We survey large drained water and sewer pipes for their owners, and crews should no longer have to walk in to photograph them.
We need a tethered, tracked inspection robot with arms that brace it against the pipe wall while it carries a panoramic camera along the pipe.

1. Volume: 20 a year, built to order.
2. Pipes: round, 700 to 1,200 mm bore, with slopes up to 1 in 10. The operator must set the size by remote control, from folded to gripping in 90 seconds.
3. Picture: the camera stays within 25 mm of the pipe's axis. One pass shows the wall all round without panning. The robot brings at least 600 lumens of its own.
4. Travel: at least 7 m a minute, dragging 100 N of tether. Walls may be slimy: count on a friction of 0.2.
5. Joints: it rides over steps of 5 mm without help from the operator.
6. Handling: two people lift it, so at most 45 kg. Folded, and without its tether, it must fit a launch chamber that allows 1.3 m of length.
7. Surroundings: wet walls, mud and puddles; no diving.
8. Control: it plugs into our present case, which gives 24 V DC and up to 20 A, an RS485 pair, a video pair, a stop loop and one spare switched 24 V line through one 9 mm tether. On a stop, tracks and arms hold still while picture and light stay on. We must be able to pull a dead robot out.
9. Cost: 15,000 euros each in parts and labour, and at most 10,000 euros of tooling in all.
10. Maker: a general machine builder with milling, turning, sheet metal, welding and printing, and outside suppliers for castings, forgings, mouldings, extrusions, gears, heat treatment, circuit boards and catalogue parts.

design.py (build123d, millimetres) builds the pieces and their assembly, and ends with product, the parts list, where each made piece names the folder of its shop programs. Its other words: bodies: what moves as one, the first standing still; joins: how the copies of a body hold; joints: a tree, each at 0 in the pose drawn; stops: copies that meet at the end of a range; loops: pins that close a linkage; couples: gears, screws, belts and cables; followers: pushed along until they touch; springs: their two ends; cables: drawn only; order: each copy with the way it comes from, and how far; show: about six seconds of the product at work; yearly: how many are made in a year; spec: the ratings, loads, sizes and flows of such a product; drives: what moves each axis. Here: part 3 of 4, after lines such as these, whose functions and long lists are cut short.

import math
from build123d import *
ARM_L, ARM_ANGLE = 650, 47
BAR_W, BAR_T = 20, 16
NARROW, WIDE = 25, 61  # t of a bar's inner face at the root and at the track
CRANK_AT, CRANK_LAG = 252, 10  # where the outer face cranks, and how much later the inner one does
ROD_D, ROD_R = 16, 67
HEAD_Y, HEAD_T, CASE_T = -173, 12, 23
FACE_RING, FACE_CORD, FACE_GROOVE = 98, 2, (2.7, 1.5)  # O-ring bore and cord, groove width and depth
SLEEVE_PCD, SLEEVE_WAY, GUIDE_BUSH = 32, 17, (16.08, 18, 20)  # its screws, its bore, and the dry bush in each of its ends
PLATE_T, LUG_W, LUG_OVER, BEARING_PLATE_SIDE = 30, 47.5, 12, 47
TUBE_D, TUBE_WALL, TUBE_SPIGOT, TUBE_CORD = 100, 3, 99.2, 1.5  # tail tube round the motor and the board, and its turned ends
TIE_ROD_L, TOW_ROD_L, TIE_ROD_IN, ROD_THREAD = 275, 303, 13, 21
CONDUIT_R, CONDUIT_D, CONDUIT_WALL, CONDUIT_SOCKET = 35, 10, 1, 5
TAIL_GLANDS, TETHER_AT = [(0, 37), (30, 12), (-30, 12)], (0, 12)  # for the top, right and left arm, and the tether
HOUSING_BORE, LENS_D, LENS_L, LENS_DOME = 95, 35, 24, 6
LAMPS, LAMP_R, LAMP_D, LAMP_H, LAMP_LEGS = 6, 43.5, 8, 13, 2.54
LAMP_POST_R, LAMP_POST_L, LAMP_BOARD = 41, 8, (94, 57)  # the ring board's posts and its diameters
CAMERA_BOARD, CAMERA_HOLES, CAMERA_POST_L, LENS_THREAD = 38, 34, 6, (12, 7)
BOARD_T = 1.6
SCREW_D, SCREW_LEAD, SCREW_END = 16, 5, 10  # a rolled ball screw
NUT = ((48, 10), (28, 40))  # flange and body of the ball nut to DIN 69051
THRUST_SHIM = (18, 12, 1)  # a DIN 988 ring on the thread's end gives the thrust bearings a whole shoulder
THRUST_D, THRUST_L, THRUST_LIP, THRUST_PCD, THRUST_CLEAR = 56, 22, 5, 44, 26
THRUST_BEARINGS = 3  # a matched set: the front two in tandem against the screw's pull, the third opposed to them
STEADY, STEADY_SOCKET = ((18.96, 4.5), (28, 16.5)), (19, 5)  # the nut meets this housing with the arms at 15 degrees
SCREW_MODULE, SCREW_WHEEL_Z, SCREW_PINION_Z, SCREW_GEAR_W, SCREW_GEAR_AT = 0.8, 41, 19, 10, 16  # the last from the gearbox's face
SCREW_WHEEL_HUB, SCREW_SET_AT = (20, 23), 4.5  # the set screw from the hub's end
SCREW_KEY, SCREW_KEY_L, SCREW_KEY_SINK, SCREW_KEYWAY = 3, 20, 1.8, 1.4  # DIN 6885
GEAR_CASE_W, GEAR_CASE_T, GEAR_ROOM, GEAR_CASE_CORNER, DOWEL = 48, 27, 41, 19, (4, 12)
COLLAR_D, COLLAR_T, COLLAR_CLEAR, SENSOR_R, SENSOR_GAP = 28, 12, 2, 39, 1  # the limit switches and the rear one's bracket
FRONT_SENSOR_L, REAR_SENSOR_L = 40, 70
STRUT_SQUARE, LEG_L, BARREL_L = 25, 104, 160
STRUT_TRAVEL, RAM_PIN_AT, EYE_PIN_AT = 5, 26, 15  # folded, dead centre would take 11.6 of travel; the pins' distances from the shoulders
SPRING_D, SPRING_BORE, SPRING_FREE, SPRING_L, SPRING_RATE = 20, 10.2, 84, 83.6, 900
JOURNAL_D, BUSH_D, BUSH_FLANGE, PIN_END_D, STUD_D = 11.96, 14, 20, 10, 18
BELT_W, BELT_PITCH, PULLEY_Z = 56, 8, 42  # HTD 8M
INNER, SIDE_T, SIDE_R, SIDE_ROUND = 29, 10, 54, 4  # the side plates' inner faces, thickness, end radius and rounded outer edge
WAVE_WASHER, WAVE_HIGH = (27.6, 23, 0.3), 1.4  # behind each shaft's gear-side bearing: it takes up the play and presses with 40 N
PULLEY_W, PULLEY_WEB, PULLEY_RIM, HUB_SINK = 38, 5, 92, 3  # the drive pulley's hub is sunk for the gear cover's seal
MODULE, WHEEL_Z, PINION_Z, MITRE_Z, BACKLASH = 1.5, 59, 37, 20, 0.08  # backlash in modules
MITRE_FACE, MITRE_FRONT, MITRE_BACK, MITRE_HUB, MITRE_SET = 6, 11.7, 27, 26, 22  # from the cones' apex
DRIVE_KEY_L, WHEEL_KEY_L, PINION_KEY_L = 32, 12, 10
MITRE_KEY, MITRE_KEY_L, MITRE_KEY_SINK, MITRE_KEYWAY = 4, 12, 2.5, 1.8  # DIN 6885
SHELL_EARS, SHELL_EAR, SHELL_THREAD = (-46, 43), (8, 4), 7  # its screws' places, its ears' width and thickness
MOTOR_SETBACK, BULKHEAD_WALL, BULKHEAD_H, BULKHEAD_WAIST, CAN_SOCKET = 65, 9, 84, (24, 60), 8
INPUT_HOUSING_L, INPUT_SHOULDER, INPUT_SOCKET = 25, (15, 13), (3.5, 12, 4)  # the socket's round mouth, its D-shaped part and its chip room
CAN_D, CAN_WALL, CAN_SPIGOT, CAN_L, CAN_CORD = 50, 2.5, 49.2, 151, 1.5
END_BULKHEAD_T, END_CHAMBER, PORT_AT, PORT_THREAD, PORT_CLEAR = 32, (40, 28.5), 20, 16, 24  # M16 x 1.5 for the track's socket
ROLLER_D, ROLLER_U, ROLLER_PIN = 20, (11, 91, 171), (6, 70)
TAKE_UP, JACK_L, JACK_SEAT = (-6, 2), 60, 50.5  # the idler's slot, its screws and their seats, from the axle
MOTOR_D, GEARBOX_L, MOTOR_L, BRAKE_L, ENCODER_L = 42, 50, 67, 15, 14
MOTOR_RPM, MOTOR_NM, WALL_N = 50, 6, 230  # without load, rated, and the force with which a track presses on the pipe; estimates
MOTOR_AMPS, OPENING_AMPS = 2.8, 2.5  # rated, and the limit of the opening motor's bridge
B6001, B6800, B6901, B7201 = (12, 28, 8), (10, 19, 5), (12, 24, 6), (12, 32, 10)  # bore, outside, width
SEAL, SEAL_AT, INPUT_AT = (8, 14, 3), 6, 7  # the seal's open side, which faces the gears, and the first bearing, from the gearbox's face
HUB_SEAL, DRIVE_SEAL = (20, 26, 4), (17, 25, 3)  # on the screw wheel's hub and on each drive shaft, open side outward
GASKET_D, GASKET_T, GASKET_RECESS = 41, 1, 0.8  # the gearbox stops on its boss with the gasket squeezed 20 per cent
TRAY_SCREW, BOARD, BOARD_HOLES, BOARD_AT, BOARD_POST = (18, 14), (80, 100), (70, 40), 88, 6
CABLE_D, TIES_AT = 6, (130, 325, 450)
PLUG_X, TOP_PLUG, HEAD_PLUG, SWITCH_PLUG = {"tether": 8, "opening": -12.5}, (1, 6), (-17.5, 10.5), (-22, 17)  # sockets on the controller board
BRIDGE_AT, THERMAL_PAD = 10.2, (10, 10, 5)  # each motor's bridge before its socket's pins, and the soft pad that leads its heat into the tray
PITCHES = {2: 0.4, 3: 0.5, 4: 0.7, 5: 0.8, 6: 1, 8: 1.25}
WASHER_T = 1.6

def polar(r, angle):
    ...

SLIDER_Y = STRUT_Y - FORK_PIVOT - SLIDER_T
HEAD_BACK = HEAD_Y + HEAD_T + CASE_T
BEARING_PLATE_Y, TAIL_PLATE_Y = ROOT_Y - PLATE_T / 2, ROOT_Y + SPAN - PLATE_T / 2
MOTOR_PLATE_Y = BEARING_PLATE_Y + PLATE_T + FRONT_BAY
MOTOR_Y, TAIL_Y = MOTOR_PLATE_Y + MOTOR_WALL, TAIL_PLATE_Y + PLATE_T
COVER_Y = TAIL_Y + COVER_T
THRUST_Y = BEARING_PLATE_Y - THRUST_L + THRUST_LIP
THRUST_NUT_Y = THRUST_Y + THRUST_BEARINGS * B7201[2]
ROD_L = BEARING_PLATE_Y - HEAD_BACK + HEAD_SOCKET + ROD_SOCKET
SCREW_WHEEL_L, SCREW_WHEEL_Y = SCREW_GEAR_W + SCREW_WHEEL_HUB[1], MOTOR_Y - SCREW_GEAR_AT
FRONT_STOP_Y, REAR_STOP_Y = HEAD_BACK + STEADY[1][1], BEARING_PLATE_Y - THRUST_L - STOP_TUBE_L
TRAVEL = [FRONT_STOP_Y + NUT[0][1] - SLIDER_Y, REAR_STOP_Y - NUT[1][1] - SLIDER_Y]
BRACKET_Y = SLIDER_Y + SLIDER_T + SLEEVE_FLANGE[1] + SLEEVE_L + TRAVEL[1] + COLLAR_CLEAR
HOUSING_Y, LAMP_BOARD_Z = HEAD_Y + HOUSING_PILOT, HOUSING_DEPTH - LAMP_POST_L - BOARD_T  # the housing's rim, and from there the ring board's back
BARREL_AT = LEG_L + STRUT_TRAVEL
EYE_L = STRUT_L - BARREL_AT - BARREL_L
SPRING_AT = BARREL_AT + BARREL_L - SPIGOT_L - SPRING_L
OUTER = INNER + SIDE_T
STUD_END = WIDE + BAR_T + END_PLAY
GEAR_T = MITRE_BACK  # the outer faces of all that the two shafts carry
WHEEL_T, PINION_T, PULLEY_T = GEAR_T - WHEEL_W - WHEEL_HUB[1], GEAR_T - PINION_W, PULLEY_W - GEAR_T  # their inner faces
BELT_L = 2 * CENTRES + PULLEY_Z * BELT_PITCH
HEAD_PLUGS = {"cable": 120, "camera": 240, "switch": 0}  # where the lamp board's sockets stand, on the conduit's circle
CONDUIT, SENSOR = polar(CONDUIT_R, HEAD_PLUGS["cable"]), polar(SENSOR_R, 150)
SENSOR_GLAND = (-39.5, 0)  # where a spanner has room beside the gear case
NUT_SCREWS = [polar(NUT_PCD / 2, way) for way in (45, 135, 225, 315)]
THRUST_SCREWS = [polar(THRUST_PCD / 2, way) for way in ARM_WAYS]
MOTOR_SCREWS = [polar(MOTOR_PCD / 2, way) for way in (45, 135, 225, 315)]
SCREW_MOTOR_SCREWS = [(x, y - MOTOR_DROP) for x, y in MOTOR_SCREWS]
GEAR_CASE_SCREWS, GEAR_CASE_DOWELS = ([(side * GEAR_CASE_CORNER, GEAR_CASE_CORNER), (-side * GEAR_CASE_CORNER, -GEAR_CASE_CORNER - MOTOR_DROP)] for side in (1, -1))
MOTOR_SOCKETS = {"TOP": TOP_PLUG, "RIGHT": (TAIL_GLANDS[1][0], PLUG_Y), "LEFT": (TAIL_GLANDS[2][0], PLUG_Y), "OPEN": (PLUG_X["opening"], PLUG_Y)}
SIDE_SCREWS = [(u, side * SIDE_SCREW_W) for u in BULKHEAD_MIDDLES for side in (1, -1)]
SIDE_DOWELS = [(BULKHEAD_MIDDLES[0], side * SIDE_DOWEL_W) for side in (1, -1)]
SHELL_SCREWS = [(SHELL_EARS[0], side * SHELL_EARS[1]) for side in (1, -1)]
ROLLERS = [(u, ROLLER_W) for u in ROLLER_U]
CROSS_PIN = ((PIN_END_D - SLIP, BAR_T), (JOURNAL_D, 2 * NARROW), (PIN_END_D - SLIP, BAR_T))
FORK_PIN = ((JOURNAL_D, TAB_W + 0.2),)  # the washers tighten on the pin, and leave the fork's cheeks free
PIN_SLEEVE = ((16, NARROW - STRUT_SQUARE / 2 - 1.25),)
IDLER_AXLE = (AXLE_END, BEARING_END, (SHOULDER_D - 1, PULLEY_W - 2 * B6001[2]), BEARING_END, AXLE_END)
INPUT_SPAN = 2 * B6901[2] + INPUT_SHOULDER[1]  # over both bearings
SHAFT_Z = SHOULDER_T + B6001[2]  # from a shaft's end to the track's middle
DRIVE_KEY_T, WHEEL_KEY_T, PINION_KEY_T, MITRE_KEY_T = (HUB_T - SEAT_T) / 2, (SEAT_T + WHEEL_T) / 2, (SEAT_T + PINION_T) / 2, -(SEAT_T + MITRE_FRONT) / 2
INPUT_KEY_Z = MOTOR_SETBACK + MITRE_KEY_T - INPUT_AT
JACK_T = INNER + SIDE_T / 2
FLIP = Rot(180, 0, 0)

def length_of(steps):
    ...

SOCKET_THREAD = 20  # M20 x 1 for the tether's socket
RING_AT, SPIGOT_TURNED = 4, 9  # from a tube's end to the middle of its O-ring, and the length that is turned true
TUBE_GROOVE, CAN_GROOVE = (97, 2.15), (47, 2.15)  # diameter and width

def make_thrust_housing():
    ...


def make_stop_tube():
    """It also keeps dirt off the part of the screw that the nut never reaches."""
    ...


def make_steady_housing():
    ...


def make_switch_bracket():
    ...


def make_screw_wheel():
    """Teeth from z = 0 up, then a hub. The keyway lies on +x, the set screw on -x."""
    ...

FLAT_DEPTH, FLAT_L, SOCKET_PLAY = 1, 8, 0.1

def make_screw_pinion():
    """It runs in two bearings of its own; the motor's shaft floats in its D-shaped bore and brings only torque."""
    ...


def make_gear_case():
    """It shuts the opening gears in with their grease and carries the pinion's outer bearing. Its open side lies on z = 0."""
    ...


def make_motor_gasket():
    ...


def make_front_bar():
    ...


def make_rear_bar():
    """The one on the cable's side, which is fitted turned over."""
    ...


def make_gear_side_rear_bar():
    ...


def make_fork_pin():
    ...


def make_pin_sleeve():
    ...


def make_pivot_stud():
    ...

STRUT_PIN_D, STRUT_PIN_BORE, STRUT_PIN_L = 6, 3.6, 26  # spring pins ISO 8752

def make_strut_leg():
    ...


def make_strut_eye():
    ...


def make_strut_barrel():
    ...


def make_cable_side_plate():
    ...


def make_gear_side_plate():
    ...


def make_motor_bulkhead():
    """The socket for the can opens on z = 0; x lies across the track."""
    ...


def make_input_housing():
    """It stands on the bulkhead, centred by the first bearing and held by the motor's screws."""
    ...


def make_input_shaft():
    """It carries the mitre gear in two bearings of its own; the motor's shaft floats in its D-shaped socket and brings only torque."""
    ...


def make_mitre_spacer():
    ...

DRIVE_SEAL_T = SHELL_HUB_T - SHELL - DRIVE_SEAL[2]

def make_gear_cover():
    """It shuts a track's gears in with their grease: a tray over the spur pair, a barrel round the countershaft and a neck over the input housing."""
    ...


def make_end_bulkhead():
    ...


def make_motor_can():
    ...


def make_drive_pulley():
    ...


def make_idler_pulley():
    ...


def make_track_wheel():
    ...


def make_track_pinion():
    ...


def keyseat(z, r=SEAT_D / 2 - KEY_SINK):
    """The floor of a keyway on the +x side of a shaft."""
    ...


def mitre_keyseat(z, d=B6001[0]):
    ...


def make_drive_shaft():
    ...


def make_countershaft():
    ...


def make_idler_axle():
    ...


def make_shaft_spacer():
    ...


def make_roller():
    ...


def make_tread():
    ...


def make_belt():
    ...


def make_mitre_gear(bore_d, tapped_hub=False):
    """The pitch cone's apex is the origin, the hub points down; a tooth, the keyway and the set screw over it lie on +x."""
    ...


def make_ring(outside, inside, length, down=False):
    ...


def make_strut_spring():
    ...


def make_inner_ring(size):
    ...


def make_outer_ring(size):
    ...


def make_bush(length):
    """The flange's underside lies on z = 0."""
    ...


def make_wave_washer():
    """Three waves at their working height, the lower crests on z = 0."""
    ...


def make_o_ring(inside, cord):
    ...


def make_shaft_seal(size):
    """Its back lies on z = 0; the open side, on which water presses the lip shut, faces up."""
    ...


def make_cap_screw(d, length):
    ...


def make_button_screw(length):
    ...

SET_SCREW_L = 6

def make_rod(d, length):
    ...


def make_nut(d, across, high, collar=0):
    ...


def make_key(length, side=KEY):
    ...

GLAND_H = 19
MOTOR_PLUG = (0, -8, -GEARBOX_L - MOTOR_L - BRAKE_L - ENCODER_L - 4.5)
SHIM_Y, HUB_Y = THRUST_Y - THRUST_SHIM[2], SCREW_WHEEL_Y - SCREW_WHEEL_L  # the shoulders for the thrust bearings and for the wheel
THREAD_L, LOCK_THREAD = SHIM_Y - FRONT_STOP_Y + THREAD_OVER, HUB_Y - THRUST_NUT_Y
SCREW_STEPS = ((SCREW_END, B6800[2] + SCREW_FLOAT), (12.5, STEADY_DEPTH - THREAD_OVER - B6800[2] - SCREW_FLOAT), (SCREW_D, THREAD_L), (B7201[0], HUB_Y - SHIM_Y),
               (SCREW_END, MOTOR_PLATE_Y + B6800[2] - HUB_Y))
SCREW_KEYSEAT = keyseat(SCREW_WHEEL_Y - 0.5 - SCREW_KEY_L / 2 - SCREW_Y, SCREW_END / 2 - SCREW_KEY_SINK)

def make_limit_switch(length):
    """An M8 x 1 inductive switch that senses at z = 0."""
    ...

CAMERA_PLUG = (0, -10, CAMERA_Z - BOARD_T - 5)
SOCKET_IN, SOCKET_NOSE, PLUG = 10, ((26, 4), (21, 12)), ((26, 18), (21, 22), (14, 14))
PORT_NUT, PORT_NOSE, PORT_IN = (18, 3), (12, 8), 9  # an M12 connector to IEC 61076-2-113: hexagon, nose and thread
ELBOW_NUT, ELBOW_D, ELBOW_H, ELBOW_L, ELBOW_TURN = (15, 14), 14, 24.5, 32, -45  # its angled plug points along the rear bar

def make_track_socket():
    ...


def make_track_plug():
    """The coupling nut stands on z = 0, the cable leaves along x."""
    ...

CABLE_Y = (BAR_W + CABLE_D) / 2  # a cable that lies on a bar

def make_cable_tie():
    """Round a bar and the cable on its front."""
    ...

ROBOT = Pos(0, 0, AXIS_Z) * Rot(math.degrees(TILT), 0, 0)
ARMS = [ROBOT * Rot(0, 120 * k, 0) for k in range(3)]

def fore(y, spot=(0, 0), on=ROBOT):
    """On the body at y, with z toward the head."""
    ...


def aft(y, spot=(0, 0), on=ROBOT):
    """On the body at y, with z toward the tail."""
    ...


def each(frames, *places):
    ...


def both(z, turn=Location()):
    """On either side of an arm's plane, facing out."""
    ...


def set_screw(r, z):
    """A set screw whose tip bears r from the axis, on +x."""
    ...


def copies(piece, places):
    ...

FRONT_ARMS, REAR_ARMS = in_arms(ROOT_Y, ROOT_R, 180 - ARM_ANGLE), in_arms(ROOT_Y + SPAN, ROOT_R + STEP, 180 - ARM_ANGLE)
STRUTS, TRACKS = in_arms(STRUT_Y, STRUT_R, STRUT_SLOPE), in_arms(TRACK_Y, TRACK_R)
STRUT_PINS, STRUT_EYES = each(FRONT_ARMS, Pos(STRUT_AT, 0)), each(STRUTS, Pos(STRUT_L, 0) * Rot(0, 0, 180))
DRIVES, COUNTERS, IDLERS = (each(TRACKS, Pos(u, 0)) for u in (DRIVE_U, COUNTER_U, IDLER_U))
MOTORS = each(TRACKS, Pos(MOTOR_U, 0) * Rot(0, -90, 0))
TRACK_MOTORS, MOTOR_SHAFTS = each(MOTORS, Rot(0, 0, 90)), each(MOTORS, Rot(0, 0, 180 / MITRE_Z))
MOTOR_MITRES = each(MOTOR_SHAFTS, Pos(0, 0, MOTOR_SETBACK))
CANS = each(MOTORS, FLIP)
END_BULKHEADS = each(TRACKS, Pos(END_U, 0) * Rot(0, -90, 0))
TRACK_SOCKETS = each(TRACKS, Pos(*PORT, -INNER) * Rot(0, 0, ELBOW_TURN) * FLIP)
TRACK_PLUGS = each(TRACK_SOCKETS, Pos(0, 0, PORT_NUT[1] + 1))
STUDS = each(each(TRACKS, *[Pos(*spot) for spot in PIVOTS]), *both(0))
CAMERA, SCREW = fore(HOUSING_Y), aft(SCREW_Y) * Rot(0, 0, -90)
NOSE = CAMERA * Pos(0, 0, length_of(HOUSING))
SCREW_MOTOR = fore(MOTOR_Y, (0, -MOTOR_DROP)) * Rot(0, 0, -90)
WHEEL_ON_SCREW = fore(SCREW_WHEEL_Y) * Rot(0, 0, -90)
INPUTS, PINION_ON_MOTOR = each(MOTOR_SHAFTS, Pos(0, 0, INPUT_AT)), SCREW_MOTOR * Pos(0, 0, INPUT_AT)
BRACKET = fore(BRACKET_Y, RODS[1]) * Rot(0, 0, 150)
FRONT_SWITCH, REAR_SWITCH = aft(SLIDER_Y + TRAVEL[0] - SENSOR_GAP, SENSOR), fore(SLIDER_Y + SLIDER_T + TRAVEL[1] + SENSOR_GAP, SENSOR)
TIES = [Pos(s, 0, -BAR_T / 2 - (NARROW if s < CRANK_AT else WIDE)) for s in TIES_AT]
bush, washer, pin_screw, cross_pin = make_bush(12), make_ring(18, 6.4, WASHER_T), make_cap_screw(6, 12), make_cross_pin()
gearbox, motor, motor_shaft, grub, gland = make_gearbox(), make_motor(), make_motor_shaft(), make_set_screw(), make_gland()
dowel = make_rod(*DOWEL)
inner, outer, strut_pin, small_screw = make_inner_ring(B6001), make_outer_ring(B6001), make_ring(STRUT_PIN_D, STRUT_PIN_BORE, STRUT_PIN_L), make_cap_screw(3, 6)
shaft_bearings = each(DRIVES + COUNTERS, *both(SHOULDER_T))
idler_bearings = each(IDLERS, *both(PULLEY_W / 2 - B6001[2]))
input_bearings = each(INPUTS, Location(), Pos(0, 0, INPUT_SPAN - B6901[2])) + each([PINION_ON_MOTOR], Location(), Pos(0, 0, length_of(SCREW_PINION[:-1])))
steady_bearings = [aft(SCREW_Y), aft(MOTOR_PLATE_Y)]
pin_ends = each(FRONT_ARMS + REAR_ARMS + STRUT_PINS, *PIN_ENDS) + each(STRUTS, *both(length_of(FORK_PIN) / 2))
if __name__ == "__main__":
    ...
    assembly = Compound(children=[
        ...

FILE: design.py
        *copies(make_cap_screw(5, 25), [fore(SLIDER_Y - NUT[0][1], spot) for spot in NUT_SCREWS]),  # Nut screw
        fore(BEARING_PLATE_Y) * make_thrust_housing(),  # Thrust housing-1
        aft(REAR_STOP_Y) * make_stop_tube(),  # Stop tube-1
        aft(HEAD_BACK - STEADY[0][1]) * make_steady_housing(),  # Steady housing-1
        *copies(make_cap_screw(6, 35), [fore(BEARING_PLATE_Y - THRUST_L, spot) for spot in THRUST_SCREWS]),  # Thrust screw
        aft(SHIM_Y) * make_ring(*THRUST_SHIM),  # Thrust shim-1
        *copies(make_inner_ring(B7201), [aft(THRUST_Y + i * B7201[2]) for i in range(THRUST_BEARINGS)]),  # Thrust inner ring
        *copies(make_outer_ring(B7201), [aft(THRUST_Y + i * B7201[2]) for i in range(THRUST_BEARINGS)]),  # Thrust outer ring
        aft(THRUST_NUT_Y) * make_nut(12, 18, 10.8, 14.4),  # Thrust nut-1
        *copies(make_inner_ring(B6800), steady_bearings),  # Steady inner ring
        *copies(make_outer_ring(B6800), steady_bearings),  # Steady outer ring
        SCREW * SCREW_KEYSEAT.location * make_key(SCREW_KEY_L, SCREW_KEY),  # Screw key-1
        WHEEL_ON_SCREW * make_screw_wheel(),  # Screw wheel-1
        PINION_ON_MOTOR * make_screw_pinion(),  # Screw pinion-1
        *copies(make_button_screw(20), [fore(MOTOR_PLATE_Y, spot) for spot in SCREW_MOTOR_SCREWS]),  # Motor plate screw
        fore(MOTOR_PLATE_Y) * FLIP * make_gear_case(),  # Gear case-1
        fore(MOTOR_PLATE_Y - GEAR_CASE_T + HUB_SEAL[2]) * make_shaft_seal(HUB_SEAL),  # Hub seal-1
        *copies(dowel, [fore(MOTOR_PLATE_Y + DOWEL[1] / 2, spot) for spot in GEAR_CASE_DOWELS]),  # Case dowel
        *copies(make_cap_screw(4, 35), [fore(MOTOR_PLATE_Y - GEAR_CASE_T, spot) for spot in GEAR_CASE_SCREWS]),  # Case screw
        BRACKET * make_switch_bracket(),  # Switch bracket-1
        FRONT_SWITCH * make_limit_switch(FRONT_SENSOR_L),  # Folded switch-1
        REAR_SWITCH * make_limit_switch(REAR_SENSOR_L),  # Open switch-1
        *copies(make_nut(8, 13, 4), [aft(HEAD_BACK, SENSOR), aft(BRACKET_Y + COLLAR_T, SENSOR)]),  # Switch nut
        *copies(gearbox, MOTORS + [SCREW_MOTOR]),  # Gearbox
        *copies(motor, TRACK_MOTORS + [SCREW_MOTOR]),  # Motor
        *copies(motor_shaft, MOTOR_SHAFTS + [SCREW_MOTOR]),  # Motor shaft
        *copies(make_motor_gasket(), each(MOTORS + [SCREW_MOTOR], Pos(0, 0, GASKET_RECESS - GASKET_T))),  # Motor gasket
        *copies(make_shaft_seal(SEAL), each(MOTORS + [SCREW_MOTOR], Pos(0, 0, SEAL_AT - SEAL[2]))),  # Shaft seal
        *copies(make_inner_ring(B6901), input_bearings),  # Input inner ring
        *copies(make_outer_ring(B6901), input_bearings),  # Input outer ring
        *copies(grub, each(MOTOR_MITRES, set_screw(B6901[0] / 2 - MITRE_KEY_SINK + MITRE_KEY, -MITRE_SET))),  # Mitre set screw
        WHEEL_ON_SCREW * Rot(0, 0, 180) * set_screw(SCREW_END / 2 - FLAT_DEPTH, SCREW_WHEEL_L - SCREW_SET_AT) * grub,  # Wheel set screw-1
        BRACKET * set_screw(ROD_D / 2, -COLLAR_T / 2) * grub,  # Bracket set screw-1
        *copies(make_front_bar(), each(FRONT_ARMS, *both(0))),  # Front bar
        *copies(make_rear_bar(), each(REAR_ARMS, FLIP)),  # Rear bar
        *copies(make_gear_side_rear_bar(), REAR_ARMS),  # Gear side rear bar
        *copies(cross_pin, each(FRONT_ARMS + REAR_ARMS + STRUT_PINS, Pos(0, 0, -length_of(CROSS_PIN) / 2))),  # Cross pin
        *copies(make_fork_pin(), each(STRUTS, Pos(0, 0, -length_of(FORK_PIN) / 2))),  # Fork pin
        *copies(washer, pin_ends),  # Pin washer
        *copies(pin_screw, each(pin_ends, Pos(0, 0, WASHER_T))),  # Pin screw
        *copies(make_cap_screw(5, 6), each(FRONT_ARMS + REAR_ARMS, *[Pos(0, PIN_END_D / 2 + 6, side * (NARROW + BAR_T / 2)) * Rot(-90, 0, 0) for side in (1, -1)])),  # Lock screw
        *copies(make_pin_sleeve(), each(STRUT_PINS, *both(NARROW - length_of(PIN_SLEEVE)))),  # Pin sleeve
        *copies(bush, each(FRONT_ARMS + REAR_ARMS, *both(LUG_W / 2))),  # Root bush
        *copies(bush, each(STRUTS + STRUT_EYES, *both(STRUT_SQUARE / 2))),  # Strut bush
        *copies(make_bush(15), each(STUDS, Pos(0, 0, WIDE) * FLIP)),  # Bar bush
        *copies(make_cable_tie(), each(REAR_ARMS, *TIES)),  # Cable tie
        *copies(make_strut_leg(), STRUTS),  # Strut leg
        *copies(make_strut_eye(), STRUT_EYES),  # Strut eye
        *copies(make_strut_barrel(), each(STRUTS, Pos(BARREL_AT, 0))),  # Strut barrel
        *copies(make_strut_spring(), each(STRUTS, Pos(SPRING_AT, 0) * Rot(0, 90, 0))),  # Strut spring
        *copies(strut_pin, each(STRUTS, Pos(LEG_L + RAM_PIN_AT, 0, -STRUT_PIN_L / 2))),  # Ram pin
        *copies(strut_pin, each(STRUT_EYES, Pos(EYE_L + EYE_PIN_AT, 0, -STRUT_PIN_L / 2))),  # Eye pin
        *copies(make_gear_side_plate(), each(TRACKS, Pos(0, 0, INNER))),  # Gear side plate
        *copies(make_cable_side_plate(), each(TRACKS, Pos(0, 0, -INNER))),  # Cable side plate
        *copies(make_cap_screw(6, 20), each(each(TRACKS, *[Pos(*spot) for spot in SIDE_SCREWS]), *both(OUTER))),  # Side screw
        *copies(dowel, each(each(TRACKS, *[Pos(*spot) for spot in SIDE_DOWELS]), *both(INNER - DOWEL[1] / 2))),  # Side dowel
        *copies(make_pivot_stud(), each(STUDS, Pos(0, 0, OUTER))),  # Pivot stud
        *copies(make_ring(16, 8.4, WASHER_T), each(STUDS, Pos(0, 0, STUD_END))),  # Pivot washer
        *copies(make_cap_screw(8, 50), each(STUDS, Pos(0, 0, STUD_END + WASHER_T))),  # Pivot screw
        *copies(make_motor_bulkhead(), each(CANS, Pos(0, 0, CAN_SOCKET))),  # Motor bulkhead
        *copies(make_end_bulkhead(), END_BULKHEADS),  # End bulkhead
        *copies(make_motor_can(), CANS),  # Motor can
        *copies(make_o_ring(CAN_GROOVE[0], CAN_CORD), each(CANS, Pos(0, 0, RING_AT), Pos(0, 0, CAN_L - RING_AT))),  # Can O-ring
        *copies(make_input_shaft(), INPUTS),  # Input shaft
        *copies(make_input_housing(), each(MOTORS, Pos(0, 0, BULKHEAD_WALL))),  # Input housing
        *copies(make_button_screw(40), each(MOTORS, *[Pos(*spot, BULKHEAD_WALL + INPUT_HOUSING_L) for spot in MOTOR_SCREWS])),  # Motor screw
        *copies(make_track_socket(), TRACK_SOCKETS),  # Track socket
        *copies(make_track_plug(), TRACK_PLUGS),  # Track plug
        *copies(make_mitre_spacer(), each(INPUTS, Pos(0, 0, INPUT_SPAN))),  # Mitre spacer
        *copies(make_key(MITRE_KEY_L, MITRE_KEY), each(INPUTS, mitre_keyseat(INPUT_KEY_Z, B6901[0]).location) + each(COUNTERS, mitre_keyseat(MITRE_KEY_T).location)),  # Mitre key
        *copies(make_mitre_gear(B6901[0], tapped_hub=True), MOTOR_MITRES),  # Motor mitre gear
        *copies(make_mitre_gear(B6001[0]), COUNTERS),  # Countershaft mitre gear
        *copies(make_countershaft(), each(COUNTERS, Pos(0, 0, -SHAFT_Z))),  # Countershaft
        *copies(make_key(PINION_KEY_L), each(COUNTERS, keyseat(PINION_KEY_T).location)),  # Pinion key
        *copies(make_track_pinion(), each(COUNTERS, Pos(0, 0, PINION_T))),  # Track pinion
        *copies(make_drive_shaft(), each(DRIVES, Pos(0, 0, SHAFT_Z) * FLIP)),  # Drive shaft
        *copies(make_key(DRIVE_KEY_L), each(DRIVES, keyseat(DRIVE_KEY_T).location)),  # Drive key
        *copies(make_key(WHEEL_KEY_L), each(DRIVES, keyseat(WHEEL_KEY_T).location)),  # Wheel key
        *copies(make_drive_pulley(), each(DRIVES, Pos(0, 0, PULLEY_T) * FLIP)),  # Drive pulley
        *copies(make_track_wheel(), each(DRIVES, Pos(0, 0, GEAR_T) * FLIP)),  # Track wheel
        *copies(make_shaft_spacer(), each(DRIVES + COUNTERS, *both(GEAR_T))),  # Shaft spacer
        *copies(make_wave_washer(), each(DRIVES + COUNTERS, Pos(0, 0, SHAFT_Z))),  # Wave washer
        *copies(make_gear_cover(), TRACKS),  # Gear cover
        *copies(make_shaft_seal(DRIVE_SEAL), each(DRIVES, Pos(0, 0, DRIVE_SEAL_T + DRIVE_SEAL[2]) * FLIP)),  # Drive seal
        *copies(make_cap_screw(3, 10), each(TRACKS, *[Pos(*spot, INNER - SHELL_EAR[1]) * FLIP for spot in SHELL_SCREWS])),  # Gear cover screw
        *copies(inner, shaft_bearings + idler_bearings),  # Track inner ring
        *copies(outer, shaft_bearings + idler_bearings),  # Track outer ring
        *copies(make_idler_axle(), each(IDLERS, Pos(0, 0, -length_of(IDLER_AXLE) / 2))),  # Idler axle
        *copies(make_idler_pulley(), each(IDLERS, Pos(0, 0, -PULLEY_W / 2) * Rot(0, 0, 180 / PULLEY_Z))),  # Idler pulley
        *copies(make_cap_screw(5, JACK_L), each(IDLERS, *[Pos(JACK_SEAT, 0, side * JACK_T) * Rot(0, 90, 0) for side in (1, -1)])),  # Take-up screw
        *copies(make_rod(*ROLLER_PIN), each(TRACKS, *[Pos(*spot, -ROLLER_PIN[1] / 2) for spot in ROLLERS])),  # Roller pin
        *copies(make_roller(), each(TRACKS, *[Pos(*spot, -BELT_W / 2) for spot in ROLLERS])),  # Roller
        *copies(make_belt(), TRACKS),  # Belt
        *copies(make_tread(), TRACKS),  # Tread
    ])


# The product
def at(place, x=0, y=0, z=0):
    return [round(v, 3) for v in (place * Pos(x, y, z)).position]


def way(place, x=0, y=0, z=0):
    return [round(v, 6) for v in (place * Pos(x, y, z)).position - place.position]


def named(name, *numbers):
    return [f"{name}-{n}" for n in numbers]


def nth(name, group, count=1):
    """The copies of one group, where each group has so many."""
    return named(name, *range(group * count + 1, (group + 1) * count + 1))


def made(name, material="aluminium 6061-T6", finish="#e2e4e6 anodised aluminium", **more):
    return {name: {"folder": name.lower().replace(" ", "_"), "material": material, "finish": finish, **more}}


def bought(names, what, finish=None, **more):
    return {name: {"bought": what, **({"finish": finish} if finish else {}), **more} for name in names.split(", ")}


def thread(d, pitch, start, end, spot=(0, 0), male=False):
    return {"male": male, "d": d, "pitch": pitch, "from": [*spot, start], "to": [*spot, end]}


def set_thread(inside, outside, z):
    return [{"male": False, "d": 5, "pitch": PITCHES[5], "from": [outside / 2, 0, z], "to": [inside / 2, 0, z]}]


BLACK, DARK_ANODISED, STAINLESS, BRIGHT = "blackened steel", "#3c3b38 anodised aluminium", "stainless steel 303", "stainless steel"
GEAR_MOTOR = f"planetary gear motor {MOTOR_D} mm, 24 V {MOTOR_AMPS} A, {MOTOR_RPM} rpm, {MOTOR_NM} N m, with gearbox, spring-applied brake and encoder"
LEAD_SCREW = f"stainless ball screw {SCREW_D} x {SCREW_LEAD}, 13.5 kN, with machined ends and a flanged nut with wipers"

PIECES = {}
for name in ("Bearing plate", "Motor plate", "Tail plate", "Frame spacer", "Tail spacer", "Tail tube", "Conduit", "Head plate", "Head case", "Camera housing", "Slider", "Guide sleeve",
             "Strut fork", "Rear bar", "Gear side rear bar", "Pin sleeve", "Strut leg", "Strut eye", "Gear side plate", "Cable side plate", "Motor bulkhead", "End bulkhead",
             "Motor can", "Drive pulley", "Idler pulley", "Tail cover", "Gear case", "Steady housing", "Stop tube", "Input housing"):
    PIECES |= made(name)
for name in ("Fork pin", "Pivot stud", "Drive shaft", "Countershaft", "Idler axle", "Mitre spacer"):
    PIECES |= made(name, STAINLESS, BRIGHT)
for name in ("Cross pin", "Screw wheel", "Screw pinion", "Track wheel", "Track pinion", "Input shaft"):
    PIECES |= made(name, "stainless steel 420", BRIGHT)
PIECES |= {
    **made("Front bar", "aluminium 7075-T6"),  # it stays elastic under all the thrust that the opening motor's bridge allows
    **made("Gear cover", "PA12", "black plastic"),
    **made("Thrust housing", finish=DARK_ANODISED),
    **made("Strut barrel", finish=DARK_ANODISED),

    **made("Guide rod", "hardened shaft steel", "chrome", threads=[thread(8, PITCHES[8], 0, ROD_THREAD), thread(8, PITCHES[8], ROD_L, ROD_L - ROD_THREAD)]),
    **made("Switch bracket", threads=[thread(8, 1, 0, -COLLAR_T, (SENSOR_R - ROD_R, 0)), *set_thread(ROD_D, COLLAR_D, -COLLAR_T / 2)]),
    **made("Shaft spacer", "stainless steel 304", BRIGHT),
    **made("Board tray", "aluminium 5052-H32", "aluminium"),
    **made("Tail skid", "aluminium 5052-H32"),
    **made("Roller", "acetal (POM)", "white plastic"),
    **made("Tread", "rubber CR", "black rubber"),
    **made("Motor gasket", "rubber NBR", "black rubber"),
    **made("Controller board", "FR4", "green plastic"),
    **made("Lamp board", "FR4", "green plastic"),
    **bought("Tie rod", f"ROD M8x{TIE_ROD_L}", BRIGHT),
    **bought("Tow rod", f"ROD M8x{TOW_ROD_L}", BRIGHT),
    **bought("Tie nut", "ISO7040 M8", BRIGHT),
    **bought("Thrust nut", "ISO10511 M12x1", BRIGHT),
    **bought("Switch nut", "ISO4035 M8x1", BRIGHT),
    **bought("Tray screw, Board screw, Lamp screw", "ISO4762 M3x6", BLACK),
    **bought("Camera screw", "ISO4762 M2x5", BLACK),
    **bought("Housing screw", "ISO4762 M4x40", BLACK),
    **bought("Gear cover screw", "ISO4762 M3x10", BRIGHT),
    **bought("Sleeve screw", "ISO4762 M4x16", BRIGHT),
    **bought("Case screw", "ISO4762 M4x35", BRIGHT),
    **bought("Cover screw, Skid screw", "ISO4762 M5x20", BRIGHT),
    **bought("Take-up screw", f"ISO4762 M5x{JACK_L}", BRIGHT),
    **bought("Lock screw", "ISO4762 M5x6", BLACK),
    **bought("Nut screw", "ISO4762 M5x25", BRIGHT),
    **bought("Thrust screw", "ISO4762 M6x35", BRIGHT),
    **bought("Pin screw", "ISO4762 M6x12", BRIGHT),
    **bought("Side screw", "ISO4762 M6x20", BLACK),
    **bought("Head screw", "ISO4762 M6x25", BLACK),
    **bought("Fork screw", "ISO4762 M6x40", BRIGHT),
    **bought("Rod screw", "ISO4762 M8x35", BLACK),
    **bought("Pivot screw", "ISO4762 M8x50", BLACK),
    **bought("Motor plate screw", "ISO7380 M4x20", BRIGHT),
    **bought("Motor screw", "ISO7380 M4x40", BRIGHT),
    **bought("Mitre set screw, Wheel set screw, Bracket set screw", f"ISO4026 M5x{SET_SCREW_L}", BRIGHT),
    **bought("Pivot washer", "ISO7089 M8", BRIGHT),
    **bought("Case dowel, Side dowel", "ISO2338 {}x{}".format(*DOWEL), BRIGHT),
    **bought("Ram pin, Eye pin", f"slotted spring pin ISO 8752 {STRUT_PIN_D} x {STRUT_PIN_L}, heavy duty, 26 kN", BRIGHT, material="stainless spring steel 301", grams=3.6),
    **bought("Strut spring", f"stack of 48 stainless disc springs {SPRING_D} x {SPRING_BORE} x 1.5 in nested pairs with three hardened washers, {SPRING_FREE} free length, {SPRING_RATE} N/mm",
             BRIGHT, material="stainless spring steel 301", grams=141),
    **bought("Wave washer", "wave spring washer for bearing 6001, {} x {} x {}, 40 N".format(*WAVE_WASHER), "bright steel", material="spring steel", grams=0.431, flexible=True),
    **bought("Thrust shim", "shim ring {1} x {0} x {2}, stainless, DIN 988".format(*THRUST_SHIM), BRIGHT, material="stainless spring steel 301", grams=1.1),
    **bought("Roller pin", "hardened dowel pin {} m6 x {}, stainless, ISO 8734".format(*ROLLER_PIN), BRIGHT, material="stainless steel 420", grams=15.3),
    **bought("Board post", f"STANDOFF M3x{BOARD_POST}"),
    **bought("Thermal pad", "thermal pad {} x {} x {}, soft silicone gap filler, 6 W/mK, self-adhesive".format(*THERMAL_PAD), "grey rubber", material="silicone", grams=1.5),
    **bought("Track inner ring, Track outer ring", "BEARING 6001"),  # this and the next two are the stainless kind with two rubber seals
    **bought("Input inner ring, Input outer ring", "BEARING 6901"),
    **bought("Steady inner ring, Steady outer ring", "BEARING 6800"),
    **bought("Tube O-ring", f"ORING {TUBE_GROOVE[0]}x{TUBE_CORD}"),
    **bought("Can O-ring", f"ORING {CAN_GROOVE[0]}x{CAN_CORD}"),
    **bought("Head O-ring, Cover O-ring", f"ORING {FACE_RING}x{FACE_CORD}"),
    **bought("Lens O-ring", f"ORING {LENS_D}x1.5"),
    **bought("Thrust inner ring", "angular contact ball bearing 7201 B, stainless, sealed, 12 x 32 x 10, 40 degrees, universally matched", BRIGHT, material="stainless steel 420", grams=11),
    **bought("Thrust outer ring", "angular contact ball bearing 7201 B, stainless, sealed, 12 x 32 x 10, 40 degrees, universally matched", BRIGHT, material="stainless steel 420", grams=25),
    **bought("Pin washer", "large or penny washer ISO7093 M6, 18 x 1.6", BRIGHT, material="stainless steel 304", grams=2.8),
    **bought("Tow ring", "lifting eye nut DIN582 M8", BRIGHT, material="stainless steel 304", grams=50, threads=[thread(8, PITCHES[8], 0, 10)]),
    **bought("Root bush, Strut bush", "flanged plain bush 12 x 14 x 12, flange 20, plastic", "dark grey plastic", material="acetal (POM)", grams=0.94),
    **bought("Bar bush", "flanged plain bush 12 x 14 x 15, flange 20, plastic", "dark grey plastic", material="acetal (POM)", grams=1.12),
    **bought("Guide bush", f"plain bush {ROD_D} x {GUIDE_BUSH[1]} x {GUIDE_BUSH[2]}, plastic, runs dry or wet", "dark grey plastic", material="acetal (POM)", grams=1.45),
    **bought("Screw key", f"parallel key DIN6885 A 3 x 3 x {SCREW_KEY_L}, steel C45", "steel", material="steel C45", grams=1.4),
    **bought("Pinion key", f"parallel key DIN6885 A 5 x 5 x {PINION_KEY_L}, steel C45", "steel", material="steel C45", grams=1.8),
    **bought("Wheel key", f"parallel key DIN6885 A 5 x 5 x {WHEEL_KEY_L}, steel C45", "steel", material="steel C45", grams=2.1),
    **bought("Mitre key", f"parallel key DIN6885 A 4 x 4 x {MITRE_KEY_L}, steel C45", "steel", material="steel C45", grams=1.4),
    **bought("Drive key", f"parallel key DIN6885 A 5 x 5 x {DRIVE_KEY_L}, stainless", BRIGHT, material="stainless steel 316", grams=6.1),
    **bought("Body gland", "brass cable gland M12 x 1.5, cable 3 to 6.5 mm, IP68", "nickel", material="brass C360", grams=15, threads=[thread(12, 1.5, 0, -6, male=True)]),
    **bought("Camera post", f"male-female hexagon standoff M2 x {CAMERA_POST_L} + 3, 4 across flats, brass", "brass", material="brass C360", grams=0.68,
             threads=[thread(2, PITCHES[2], 0, -3, male=True), thread(2, PITCHES[2], CAMERA_POST_L, CAMERA_POST_L - 4)]),
    **bought("Lamp post", f"brass board pillar M3 x {LAMP_POST_L}, male and female", "brass", material="brass C360", grams=1.7,
             threads=[thread(3, PITCHES[3], 0, -4, male=True), thread(3, PITCHES[3], LAMP_POST_L, LAMP_POST_L - 6)]),
    **bought("Track socket", "sealed eight-pin M12 panel connector, Y-coded, M16 x 1.5 with O-ring, 6 A on its power pins, IP68", "nickel", material="brass C360", grams=22,
             threads=[thread(PORT_THREAD, 1.5, 0, -PORT_IN, male=True), thread(PORT_NOSE[0], 1, PORT_NUT[1] + PORT_NOSE[1], PORT_NUT[1], male=True)]),
    **bought("Track plug", "sealed eight-pin M12 angled cable plug, Y-coded, with coupling nut, 6 A on its power pins, IP68", "black plastic", material="PA6", grams=14,
             threads=[thread(PORT_NOSE[0], 1, 0, PORT_NOSE[1] - 1)]),
    **bought("Tether socket", "sealed twelve-pin panel socket M20 x 1 with O-ring, 13 A a pin, IP68", "nickel", material="brass C360", grams=45,
             threads=[thread(SOCKET_THREAD, 1, 0, -SOCKET_IN, male=True), thread(SOCKET_NOSE[1][0], 1, length_of(SOCKET_NOSE), SOCKET_NOSE[0][1], male=True)]),
    **bought("Tether plug", "sealed twelve-pin cable plug with coupling nut, 13 A a pin, IP68", "black plastic", material="PA6", grams=40,
             threads=[thread(SOCKET_NOSE[1][0], 1, 0, SOCKET_NOSE[1][1] - 1)]),
    **bought("Fisheye lens", "fisheye lens, 185 degrees, M12 x 0.5 mount", "black plastic", material="glass", grams=55,
             threads=[thread(LENS_THREAD[0], 0.5, -LENS_L, -LENS_L - LENS_THREAD[1], male=True)]),
    **bought("Camera", "board camera 1080p, 12 V 2 W, M12 x 0.5 lens holder", "black plastic", material="FR4", grams=15,
             threads=[thread(LENS_THREAD[0], 0.5, -LENS_L, -LENS_L - LENS_THREAD[1] - 2)]),
    **bought("Lamp", "white LED lamp 8 mm, 1 W, 2.9 V 350 mA, 130 lm", "#e6d450 plastic", material="acrylic", grams=0.8),
    **bought("Folded switch", f"inductive proximity switch M8 x {FRONT_SENSOR_L}, 24 V, NPN, factor 1: 2 mm on aluminium", "nickel", material="brass C360", grams=14, threads=[thread(8, 1, 0, -FRONT_SENSOR_L, male=True)]),
    **bought("Open switch", f"inductive proximity switch M8 x {REAR_SENSOR_L}, 24 V, NPN, factor 1: 2 mm on aluminium", "nickel", material="brass C360", grams=20, threads=[thread(8, 1, 0, -REAR_SENSOR_L, male=True)]),
    **bought("Lead screw", LEAD_SCREW, BRIGHT, material="stainless steel 420", grams=860, threads=[thread(B7201[0], 1, length_of(SCREW_STEPS[:4]), length_of(SCREW_STEPS[:4]) - LOCK_THREAD, male=True)]),
    **bought("Lead nut", LEAD_SCREW, BRIGHT, material="stainless steel 420", grams=220),
    **bought("Gearbox", GEAR_MOTOR, "steel", material="steel C45", grams=350, threads=[thread(4, PITCHES[4], 0, -8, spot) for spot in MOTOR_SCREWS]),
    **bought("Motor", GEAR_MOTOR, "zinc steel", material="mild steel S235", grams=432),
    **bought("Motor shaft", GEAR_MOTOR, "steel", material="steel C45", grams=11.8),
    **bought("Shaft seal", "rotary shaft seal {} x {} x {}, NBR".format(*SEAL), "black rubber", material="rubber NBR", grams=1),
    **bought("Hub seal", "rotary shaft seal {} x {} x {}, NBR".format(*HUB_SEAL), "black rubber", material="rubber NBR", grams=1.8),
    **bought("Drive seal", "rotary shaft seal {} x {} x {}, NBR".format(*DRIVE_SEAL), "black rubber", material="rubber NBR", grams=1.8),
    **bought("Motor mitre gear", f"mitre gear, module {MODULE}, {MITRE_Z} teeth, bore {B6901[0]} with keyway, case-hardened", BLACK, material="case-hardening steel 16MnCr5", grams=50,
             threads=set_thread(B6901[0] + 2 * MITRE_KEYWAY, MITRE_HUB, -MITRE_SET)),
    **bought("Countershaft mitre gear", f"mitre gear, module {MODULE}, {MITRE_Z} teeth, bore {B6001[0]} with keyway, case-hardened", BLACK, material="case-hardening steel 16MnCr5", grams=51),
    **bought("Belt", f"timing belt HTD {BELT_L}-8M, {BELT_W} wide", "black rubber", material="rubber CR", grams=330),
    **bought("Cable tie", "cable tie 3.6 x 140", "black plastic", material="PA6", grams=0.7, flexible=True),
}

ARM_NAMES = ("top", "right", "left")
AFT, FORE = way(ROBOT, y=1), way(ROBOT, y=-1)
TRACK_RATIO, SCREW_RATIO = WHEEL_Z / PINION_Z, SCREW_WHEEL_Z / SCREW_PINION_Z
TRACK_NM = round(MOTOR_NM * TRACK_RATIO * 0.91, 1)  # a mitre pair and a spur pair lose 9 per cent
# In a level pipe 230 N on the top track and 600 N on each lower one take 10.4 kN at 620 across, with the guides' friction, 6.4 kN at 800 and 2 kN at 1400
THRUST_N = round(MOTOR_NM * OPENING_AMPS / MOTOR_AMPS * SCREW_RATIO * 0.97 * 0.9 * 2000 * math.pi / SCREW_LEAD, -2)  # at the bridge's limit; spur pair 97, ball screw 90 per cent
OPENING_SPEED = round(MOTOR_RPM / SCREW_RATIO * SCREW_LEAD / 60, 1)
FRONT, REAR, STRUT_PIN, FORK = 0, 3, 6, 9  # where each kind of pivot begins among the groups of pins


def pin_set(group):
    return nth("Pin washer", group, 2) + nth("Pin screw", group, 2)


def bearing(number, kind="Track"):
    return [f"{kind} inner ring-{number}", f"{kind} outer ring-{number}"]


def hinge(name, on, place, **more):
    return {"name": name, "type": "hinge", "on": on, "moves": name, "at": at(place), "axis": way(place, z=1), **more}


BODIES = {
    "frame": ["Bearing plate-1"],
    "slider": ["Slider-1", "Lead nut-1", *nth("Guide sleeve", 0, 3), *nth("Guide bush", 0, 6), *nth("Sleeve screw", 0, 9), *nth("Strut fork", 0, 3), *nth("Fork screw", 0, 6),
               *nth("Nut screw", 0, 4), *nth("Fork pin", 0, 3), *[copy for k in range(3) for copy in pin_set(FORK + k)]],
    "screw": ["Lead screw-1", "Screw wheel-1", "Screw key-1", "Wheel set screw-1", "Thrust shim-1", "Thrust nut-1", *nth("Thrust inner ring", 0, THRUST_BEARINGS), *nth("Steady inner ring", 0, 2)],
    "screw motor": ["Motor shaft-4", "Screw pinion-1", *nth("Input inner ring", 3, 2)],
}
JOINTS = [
    {"name": "opening", "type": "slide", "on": "frame", "moves": "slider", "at": at(fore(SLIDER_Y)), "axis": AFT, "range": [round(end, 2) for end in TRAVEL]},
    hinge("screw", "frame", SCREW),
    hinge("screw motor", "frame", SCREW_MOTOR),
]
COUPLES = [
    {"follows": "screw", "drive": "opening", "ratio": -360 / SCREW_LEAD, "between": ["Lead screw-1", "Lead nut-1"], "unit": True},
    {"follows": "screw motor", "drive": "screw", "ratio": SCREW_RATIO, "between": ["Screw pinion-1", "Screw wheel-1"]},
]
DRIVEN = [{"joint": "opening", "by": ["Motor-4", "Motor shaft-4"], "rated": THRUST_N, "peak": THRUST_N, "speed": OPENING_SPEED, "brake": True}]
# Plain bushes, shaft seals, spring pins and standoffs are sold oversize for their holes; they are drawn as fitted
JOINS = [
    *[[post, "Board tray-1", "press"] for post in nth("Board post", 0, 4)],
    *[[pad, "Board tray-1", "glue"] for pad in nth("Thermal pad", 0, len(MOTOR_SOCKETS))],
    *[[lamp, "Lamp board-1", "solder"] for lamp in nth("Lamp", 0, LAMPS)],
    *[[lamp, "Camera housing-1", "glue"] for lamp in nth("Lamp", 0, LAMPS)],  # potted in heat-conducting epoxy, which closes their holes
    *[[bush, sleeve, "press"] for i, sleeve in enumerate(nth("Guide sleeve", 0, 3)) for bush in nth("Guide bush", i, 2)],
    *[[rod, plate, "glue"] for rod in nth("Guide rod", 0, 3) for plate in ("Bearing plate-1", "Head case-1")],  # this and the next two: retaining compound
    ["Stop tube-1", "Thrust housing-1", "glue"],
    ["Steady housing-1", "Head case-1", "glue"],
    *[[bush, "Bearing plate-1", "press"] for bush in nth("Root bush", 0, 6)],
    *[[bush, "Tail plate-1", "press"] for bush in nth("Root bush", 1, 6)],
    ["Gear case-1", "Motor plate-1", "glue"],  # this and the next three: sealing compound, which parts again
    ["Conduit-1", "Motor plate-1", "glue"],
    ["Conduit-1", "Head case-1", "glue"],
    ["Folded switch-1", "Head case-1", "glue"],
    ["Steady outer ring-1", "Steady housing-1", "press"],
    ["Steady outer ring-2", "Motor plate-1", "press"],
    ["Shaft seal-4", "Motor plate-1", "press"],
    ["Hub seal-1", "Gear case-1", "press"],
    ["Input inner ring-7", "Screw pinion-1", "press"],
    ["Input outer ring-8", "Gear case-1", "press"],
]
LOOPS, SPRINGS, FOLLOWERS = [], [], []
for k, arm in enumerate(ARM_NAMES):
    n, track, front_arm, rear_arm, leg, barrel = k + 1, f"{arm} track", f"{arm} front arm", f"{arm} rear arm", f"{arm} strut", f"{arm} strut spring"
    pulley, counter, rotor, idler = f"{arm} drive", f"{arm} countershaft", f"{arm} motor", f"{arm} idler"
    bar_bushes, rear_bars = nth("Bar bush", k, 4), [f"Gear side rear bar-{n}", f"Rear bar-{n}"]
    BODIES |= {
        front_arm: [*nth("Front bar", k, 2), *named("Cross pin", FRONT + n, STRUT_PIN + n), *pin_set(FRONT + k), *pin_set(STRUT_PIN + k), *nth("Lock screw", FRONT + k, 2),
                    *nth("Pin sleeve", k, 2), *bar_bushes[:2]],
        rear_arm: [*rear_bars, f"Cross pin-{REAR + n}", *pin_set(REAR + k), *nth("Lock screw", REAR + k, 2), *bar_bushes[2:], *nth("Cable tie", k, 3)],
        leg: [f"Strut leg-{n}", f"Ram pin-{n}", f"Strut spring-{n}", *nth("Strut bush", k, 2)],
        barrel: [f"Strut barrel-{n}", f"Strut eye-{n}", f"Eye pin-{n}", *nth("Strut bush", 3 + k, 2)],
        # Belt and tread run round the pulleys; here they stand with the track's frame
        track: [copy for name, count in (("Gear side plate", 1), ("Cable side plate", 1), ("Side screw", 8), ("Pivot stud", 4), ("Pivot washer", 4), ("Pivot screw", 4),
                                         ("Motor bulkhead", 1), ("End bulkhead", 1), ("Motor can", 1), ("Can O-ring", 2), ("Shaft seal", 1), ("Motor screw", 4),
                                         ("Motor gasket", 1), ("Input housing", 1), ("Input outer ring", 2), ("Side dowel", 4), ("Gear cover", 1), ("Drive seal", 1), ("Gear cover screw", 2),
                                         ("Track socket", 1), ("Track plug", 1), ("Gearbox", 1), ("Motor", 1), ("Idler axle", 1), ("Take-up screw", 2), ("Roller pin", 3), ("Belt", 1), ("Tread", 1))
                for copy in nth(name, k, count)] + nth("Track outer ring", k, 2) + nth("Track outer ring", 3 + k, 2) + nth("Track inner ring", 6 + k, 2) + named("Wave washer", n, 3 + n),
        pulley: [f"{name}-{n}" for name in ("Drive shaft", "Drive key", "Drive pulley", "Wheel key", "Track wheel")] + nth("Shaft spacer", k, 2) + nth("Track inner ring", k, 2),
        counter: [f"{name}-{n}" for name in ("Countershaft", "Pinion key", "Track pinion", "Countershaft mitre gear")]
                 + [f"Mitre key-{3 + n}", *nth("Shaft spacer", 3 + k, 2), *nth("Track inner ring", 3 + k, 2)],
        rotor: [f"{name}-{n}" for name in ("Motor shaft", "Input shaft", "Mitre spacer", "Mitre key", "Motor mitre gear", "Mitre set screw")] + nth("Input inner ring", k, 2),
        idler: [f"Idler pulley-{n}", *nth("Track outer ring", 6 + k, 2)],
        **{f"{arm} roller {i + 1}": [roller] for i, roller in enumerate(nth("Roller", k, 3))},
    }
    JOINTS += [
        hinge(front_arm, "frame", FRONT_ARMS[k]),
        hinge(rear_arm, "frame", REAR_ARMS[k]),
        hinge(track, front_arm, FRONT_ARMS[k] * Pos(ARM_L, 0)),
        hinge(leg, "slider", STRUTS[k]),
        {"name": barrel, "type": "slide", "on": leg, "moves": barrel, "at": at(STRUTS[k], BARREL_AT), "axis": way(STRUTS[k], x=1), "range": [-STRUT_TRAVEL, 0]},
        hinge(pulley, track, DRIVES[k]), hinge(counter, track, COUNTERS[k]), hinge(rotor, track, MOTORS[k]), hinge(idler, track, IDLERS[k]),
        *[hinge(f"{arm} roller {i + 1}", track, TRACKS[k] * Pos(*spot)) for i, spot in enumerate(ROLLERS)],
    ]
    LOOPS += [{"between": [rear_arm, track], "at": at(REAR_ARMS[k], ARM_L), "axis": way(REAR_ARMS[k], z=1)},
              {"between": [barrel, front_arm], "at": at(STRUT_PINS[k]), "axis": way(STRUT_PINS[k], z=1)}]
    COUPLES += [{"follows": counter, "drive": pulley, "ratio": -TRACK_RATIO, "between": [f"Track pinion-{n}", f"Track wheel-{n}"]},
                {"follows": rotor, "drive": counter, "ratio": -1, "between": [f"Motor mitre gear-{n}", f"Countershaft mitre gear-{n}"]},
                {"follows": idler, "drive": pulley, "between": [f"Idler pulley-{n}", f"Drive pulley-{n}"], "belt": f"Belt-{n}"}]
    DRIVEN.append({"joint": pulley, "by": [f"Motor-{n}", f"Motor shaft-{n}"], "rated": TRACK_NM, "peak": 1.25 * TRACK_NM, "speed": round(6 * MOTOR_RPM / TRACK_RATIO), "brake": True})
    COUPLES += [{"follows": f"{arm} roller {i + 1}", "drive": pulley, "between": [roller, f"Drive pulley-{n}"], "belt": f"Belt-{n}"} for i, roller in enumerate(nth("Roller", k, 3))]
    FOLLOWERS.append({"joint": barrel, "between": [f"Strut barrel-{n}", f"Ram pin-{n}"], "toward": 1})
    SPRINGS.append({"copy": f"Strut spring-{n}", "from": [leg, at(STRUTS[k], SPRING_AT)], "to": [barrel, at(STRUTS[k], SPRING_AT + SPRING_L)]})
    pressed = (
        (bar_bushes, nth("Front bar", k, 2) + rear_bars), (nth("Strut bush", k, 2), 2 * [f"Strut leg-{n}"]), (nth("Strut bush", 3 + k, 2), 2 * [f"Strut eye-{n}"]),
        (nth("Track inner ring", k, 2), 2 * [f"Drive shaft-{n}"]), (nth("Track inner ring", 3 + k, 2), 2 * [f"Countershaft-{n}"]),
        (nth("Input inner ring", k, 2), 2 * [f"Input shaft-{n}"]),
        (nth("Track inner ring", 6 + k, 2), 2 * [f"Idler axle-{n}"]), (nth("Track outer ring", 6 + k, 2), 2 * [f"Idler pulley-{n}"]),
        ([f"Ram pin-{n}", f"Eye pin-{n}", f"Shaft seal-{n}", f"Drive seal-{n}"], [f"Strut leg-{n}", f"Strut eye-{n}", f"Motor bulkhead-{n}", f"Gear cover-{n}"]))
    JOINS += [[bush, holder, "press"] for bushes, holders in pressed for bush, holder in zip(bushes, holders)]
    JOINS += [[f"Tread-{n}", f"Belt-{n}", "glue"], *[[tie, f"Rear bar-{n}", "tie"] for tie in nth("Cable tie", k, 3)]]
    JOINS += [[f"Gear cover-{n}", f"{name}-{n}", "glue"] for name in ("Gear side plate", "Input housing")]  # sealing compound, as at the motor plate


# Cables
def via(body, place, point, heading):
    return [body, at(place, *point), way(place, *Vector(heading).normalized())]


def cable(d, *through):
    return {"d": d, "finish": "black rubber", "through": list(through)}


def inside(spot, y, heading=(0, -1, 0)):
    """On the frame: spot is x and z as seen from the front."""
    return via("frame", ROBOT, (spot[0], y, spot[1]), heading)


BOARD_Y, BOARD_TOP = TAIL_Y - BOARD_AT, BOARD_POST + BOARD_T
BOARD_END, PLUG_Z, RING_PLUG_Y = BOARD_Y + BOARD[1] / 2, TAIL_GLANDS[1][1], HOUSING_Y - LAMP_BOARD_Z + 6
BACKWARD, UPWARD, DOWNWARD = (0, 1, 0), (0, 0, 1), (0, 0, -1)


def arm_cable(k):
    """From the controller through the tail's gland, with slack for the root pivot, along a rear bar with a slack loop, and to the plug on its track."""
    gland, arm, track = TAIL_GLANDS[k], f"{ARM_NAMES[k]} rear arm", f"{ARM_NAMES[k]} track"
    on_bar = lambda s, t, off=0, heading=(1, 0, 0): via(arm, REAR_ARMS[k], (s, CABLE_Y + 0.1 + off, -t), heading)
    near, far = NARROW + BAR_T / 2, WIDE + BAR_T / 2
    plug = [inside(gland, BOARD_END, BACKWARD)] if k else [inside((TOP_PLUG[0], BOARD_TOP + 9), BOARD_Y + TOP_PLUG[1], UPWARD), inside(gland, BOARD_Y + TOP_PLUG[1] + 20, BACKWARD)]
    slack = [via("frame", ARMS[k], (0, COVER_Y + 72, 85), UPWARD), via("frame", ARMS[k], (0, TAIL_Y + 20, 135), (0, -1, 0)), on_bar(75, 8, 6, (1, 0.2, -0.3))]
    if ARM_NAMES[k] == "left":  # its bar is the lower one, so the slack hangs under the tail
        slack = [via("frame", Location(), (-35, 806, 330), DOWNWARD), via("frame", Location(), (-80, 725, 228), (-0.4, -1, 0)), on_bar(85, 55, 4, (0.7, 0.2, 0.7))]
    return cable(CABLE_D, *plug, inside(gland, TAIL_Y - 2, BACKWARD), inside(gland, COVER_Y + GLAND_H + 2, BACKWARD),
                 *slack, on_bar(TIES_AT[0] - 3, near), on_bar(CRANK_AT - 10, near), on_bar(TIES_AT[1] - 5, far), on_bar(TIES_AT[1] + 3, far),
                 on_bar(sum(TIES_AT[1:]) / 2, 12, 3), on_bar(TIES_AT[2] - 3, far), on_bar(TIES_AT[2] + 10, far), on_bar(535, 122, 70, (1, 0.3, 0)),
                 via(track, TRACK_PLUGS[k], (ELBOW_L, 0, ELBOW_H), (-1, 0, 0)))


def motor_lead(k):
    """Inside a track's can, from its socket to its motor."""
    track = f"{ARM_NAMES[k]} track"
    return cable(4, via(track, TRACK_SOCKETS[k], (0, 0, -PORT_IN), DOWNWARD), via(track, TRACK_MOTORS[k], MOTOR_PLUG, UPWARD))


def service_loop(start, r, rise):
    """One turn of spare lead over the board, which lets the tray be drawn out. It starts toward the tail and turns to +x."""
    x, y, z = start
    return [inside((x + r - across, z + rise * i / 4), y + along, (*polar(1, 90 - 90 * i), 0)) for i in range(5) for across, along in [polar(r, 90 * i)]]


# Rails, all from the control case through the tether, whose 24 V and return have three contacts each:
#   24 V motor rail behind a 15 A fuse and the 16 A stop relay, whose coil the case's stop button feeds: three DRV8874 bridges limited to 3.5 A,
#     a fourth limited to 2.5 A, and two brake switches (0.6 A); 11.5 A at rated load. Its own clamp takes what the motors give when the robot is towed at crawling pace
#   24 V behind a 2 A fuse and a clamp: both limit switches and the two converters, which stay live if the motor fuse opens
#   12 V, 1 A converter: the camera (0.17 A) and two strings of lamps (0.65 A, dimmed by a MOSFET), which stay steady when the tether sags
#   5 V, 1 A converter: controller, RS485 link and four encoders (0.1 A)
# Each track motor, its brake and its encoder: its own bridge, the tracks' brake switch and two counter inputs, by its arm's eight-core cable
# The opening motor, its brake and its encoder: the fourth bridge, the other brake switch and two counter inputs, by a lead in the tail tube. The controller
#   reads this bridge's current, and stops opening at the thrust that carries the robot's weight and gives the set wall force at the arms' angle
# The brakes close when the motor rail drops. A core of the tether lifts all four past both fuses: the arms then give, and a dead robot can be towed out
# Camera, lamps and the folded switch: the head's cable through the conduit to the lamp board, and two short leads from there
# The open switch: an input, by its own lead through the bearing plate and the motor plate's gland
# Leads that pass a gland or the conduit are threaded with their contacts crimped on, and these are then clicked into their housings
TETHER_D = 9
CABLES = [
    *[arm_cable(k) for k in range(3)],
    *[motor_lead(k) for k in range(3)],
    cable(TETHER_D, inside(TETHER_AT, COVER_Y + SOCKET_NOSE[0][1] + 1 + length_of(PLUG), BACKWARD), via("frame", Location(), (-40, 875, 300), (-0.2, 0, -1)),
          via("frame", Location(), (-45, 860, 110), DOWNWARD), via("frame", Location(), (-150, 870, TETHER_D / 2), (-1, 0, 0)), via("frame", Location(), (-500, 890, TETHER_D / 2), (-1, 0, 0))),
    cable(5, inside(TETHER_AT, COVER_Y - SOCKET_IN), inside((PLUG_X["tether"], PLUG_Z), BOARD_END)),
    # The opening motor's lead lies in a long loop beside the motor, which unrolls as the tray is drawn out
    cable(4, via("frame", SCREW_MOTOR, MOTOR_PLUG, DOWNWARD), inside((-31, -29), MOTOR_Y - MOTOR_PLUG[2]), inside((-31, -29), BOARD_Y - 10), inside((-27, -5), BOARD_Y - 10, BACKWARD),
          inside((-27, -5), BOARD_END + 12, BACKWARD), inside((PLUG_X["opening"], PLUG_Z), BOARD_END + 12), inside((PLUG_X["opening"], PLUG_Z), BOARD_END)),
    cable(5, inside(CONDUIT, RING_PLUG_Y, BACKWARD), inside(CONDUIT, HEAD_BACK, BACKWARD), inside(CONDUIT, MOTOR_Y, BACKWARD), *service_loop((CONDUIT[0], BOARD_Y - 31, CONDUIT[1]), 16.5, 6),
          inside((HEAD_PLUG[0], 36), BOARD_Y + HEAD_PLUG[1] - 22, BACKWARD), inside((HEAD_PLUG[0], BOARD_TOP + 6), BOARD_Y + HEAD_PLUG[1], DOWNWARD)),
    cable(4, via("frame", REAR_SWITCH, (0, 0, -REAR_SENSOR_L), DOWNWARD), inside(SENSOR, BEARING_PLATE_Y + PLATE_T, BACKWARD), inside(SENSOR_GLAND, MOTOR_PLATE_Y - GLAND_H - 2, BACKWARD),
          inside(SENSOR_GLAND, MOTOR_Y, BACKWARD), *service_loop((SENSOR[0], BOARD_Y - 41, SENSOR[1]), 13, 5),
          inside((SWITCH_PLUG[0] - 5, 24), BOARD_Y + SWITCH_PLUG[1] - 13, (0.3, 1, 0)), inside((SWITCH_PLUG[0], BOARD_TOP + 2), BOARD_Y + SWITCH_PLUG[1], DOWNWARD)),
    cable(2.5, inside(polar(CONDUIT_R, HEAD_PLUGS["camera"]), RING_PLUG_Y, BACKWARD), inside((-9, -20), HEAD_Y + 4, (1, 0, 1.1)), via("frame", NOSE, CAMERA_PLUG, UPWARD)),
    cable(2.5, via("frame", FRONT_SWITCH, (0, 0, -FRONT_SENSOR_L), DOWNWARD), inside((-26, 16), HEAD_Y + HEAD_T + 1, (1, -0.1, -0.45)), inside((15, 2), HEAD_Y + 6, (1, -0.2, -0.1)),
          inside(polar(CONDUIT_R, HEAD_PLUGS["switch"]), RING_PLUG_Y)),
]


# The order of assembly. Screws and set screws go in with medium threadlocker; gears and the lead screw get waterproof grease.
def put(names, come=None, travel=60):
    names = [names] if isinstance(names, str) else names
    return {"put": names, "from": come, "travel": travel} if come else {"put": names}


def group(name, *steps):
    return {"group": name, "steps": list(steps)}
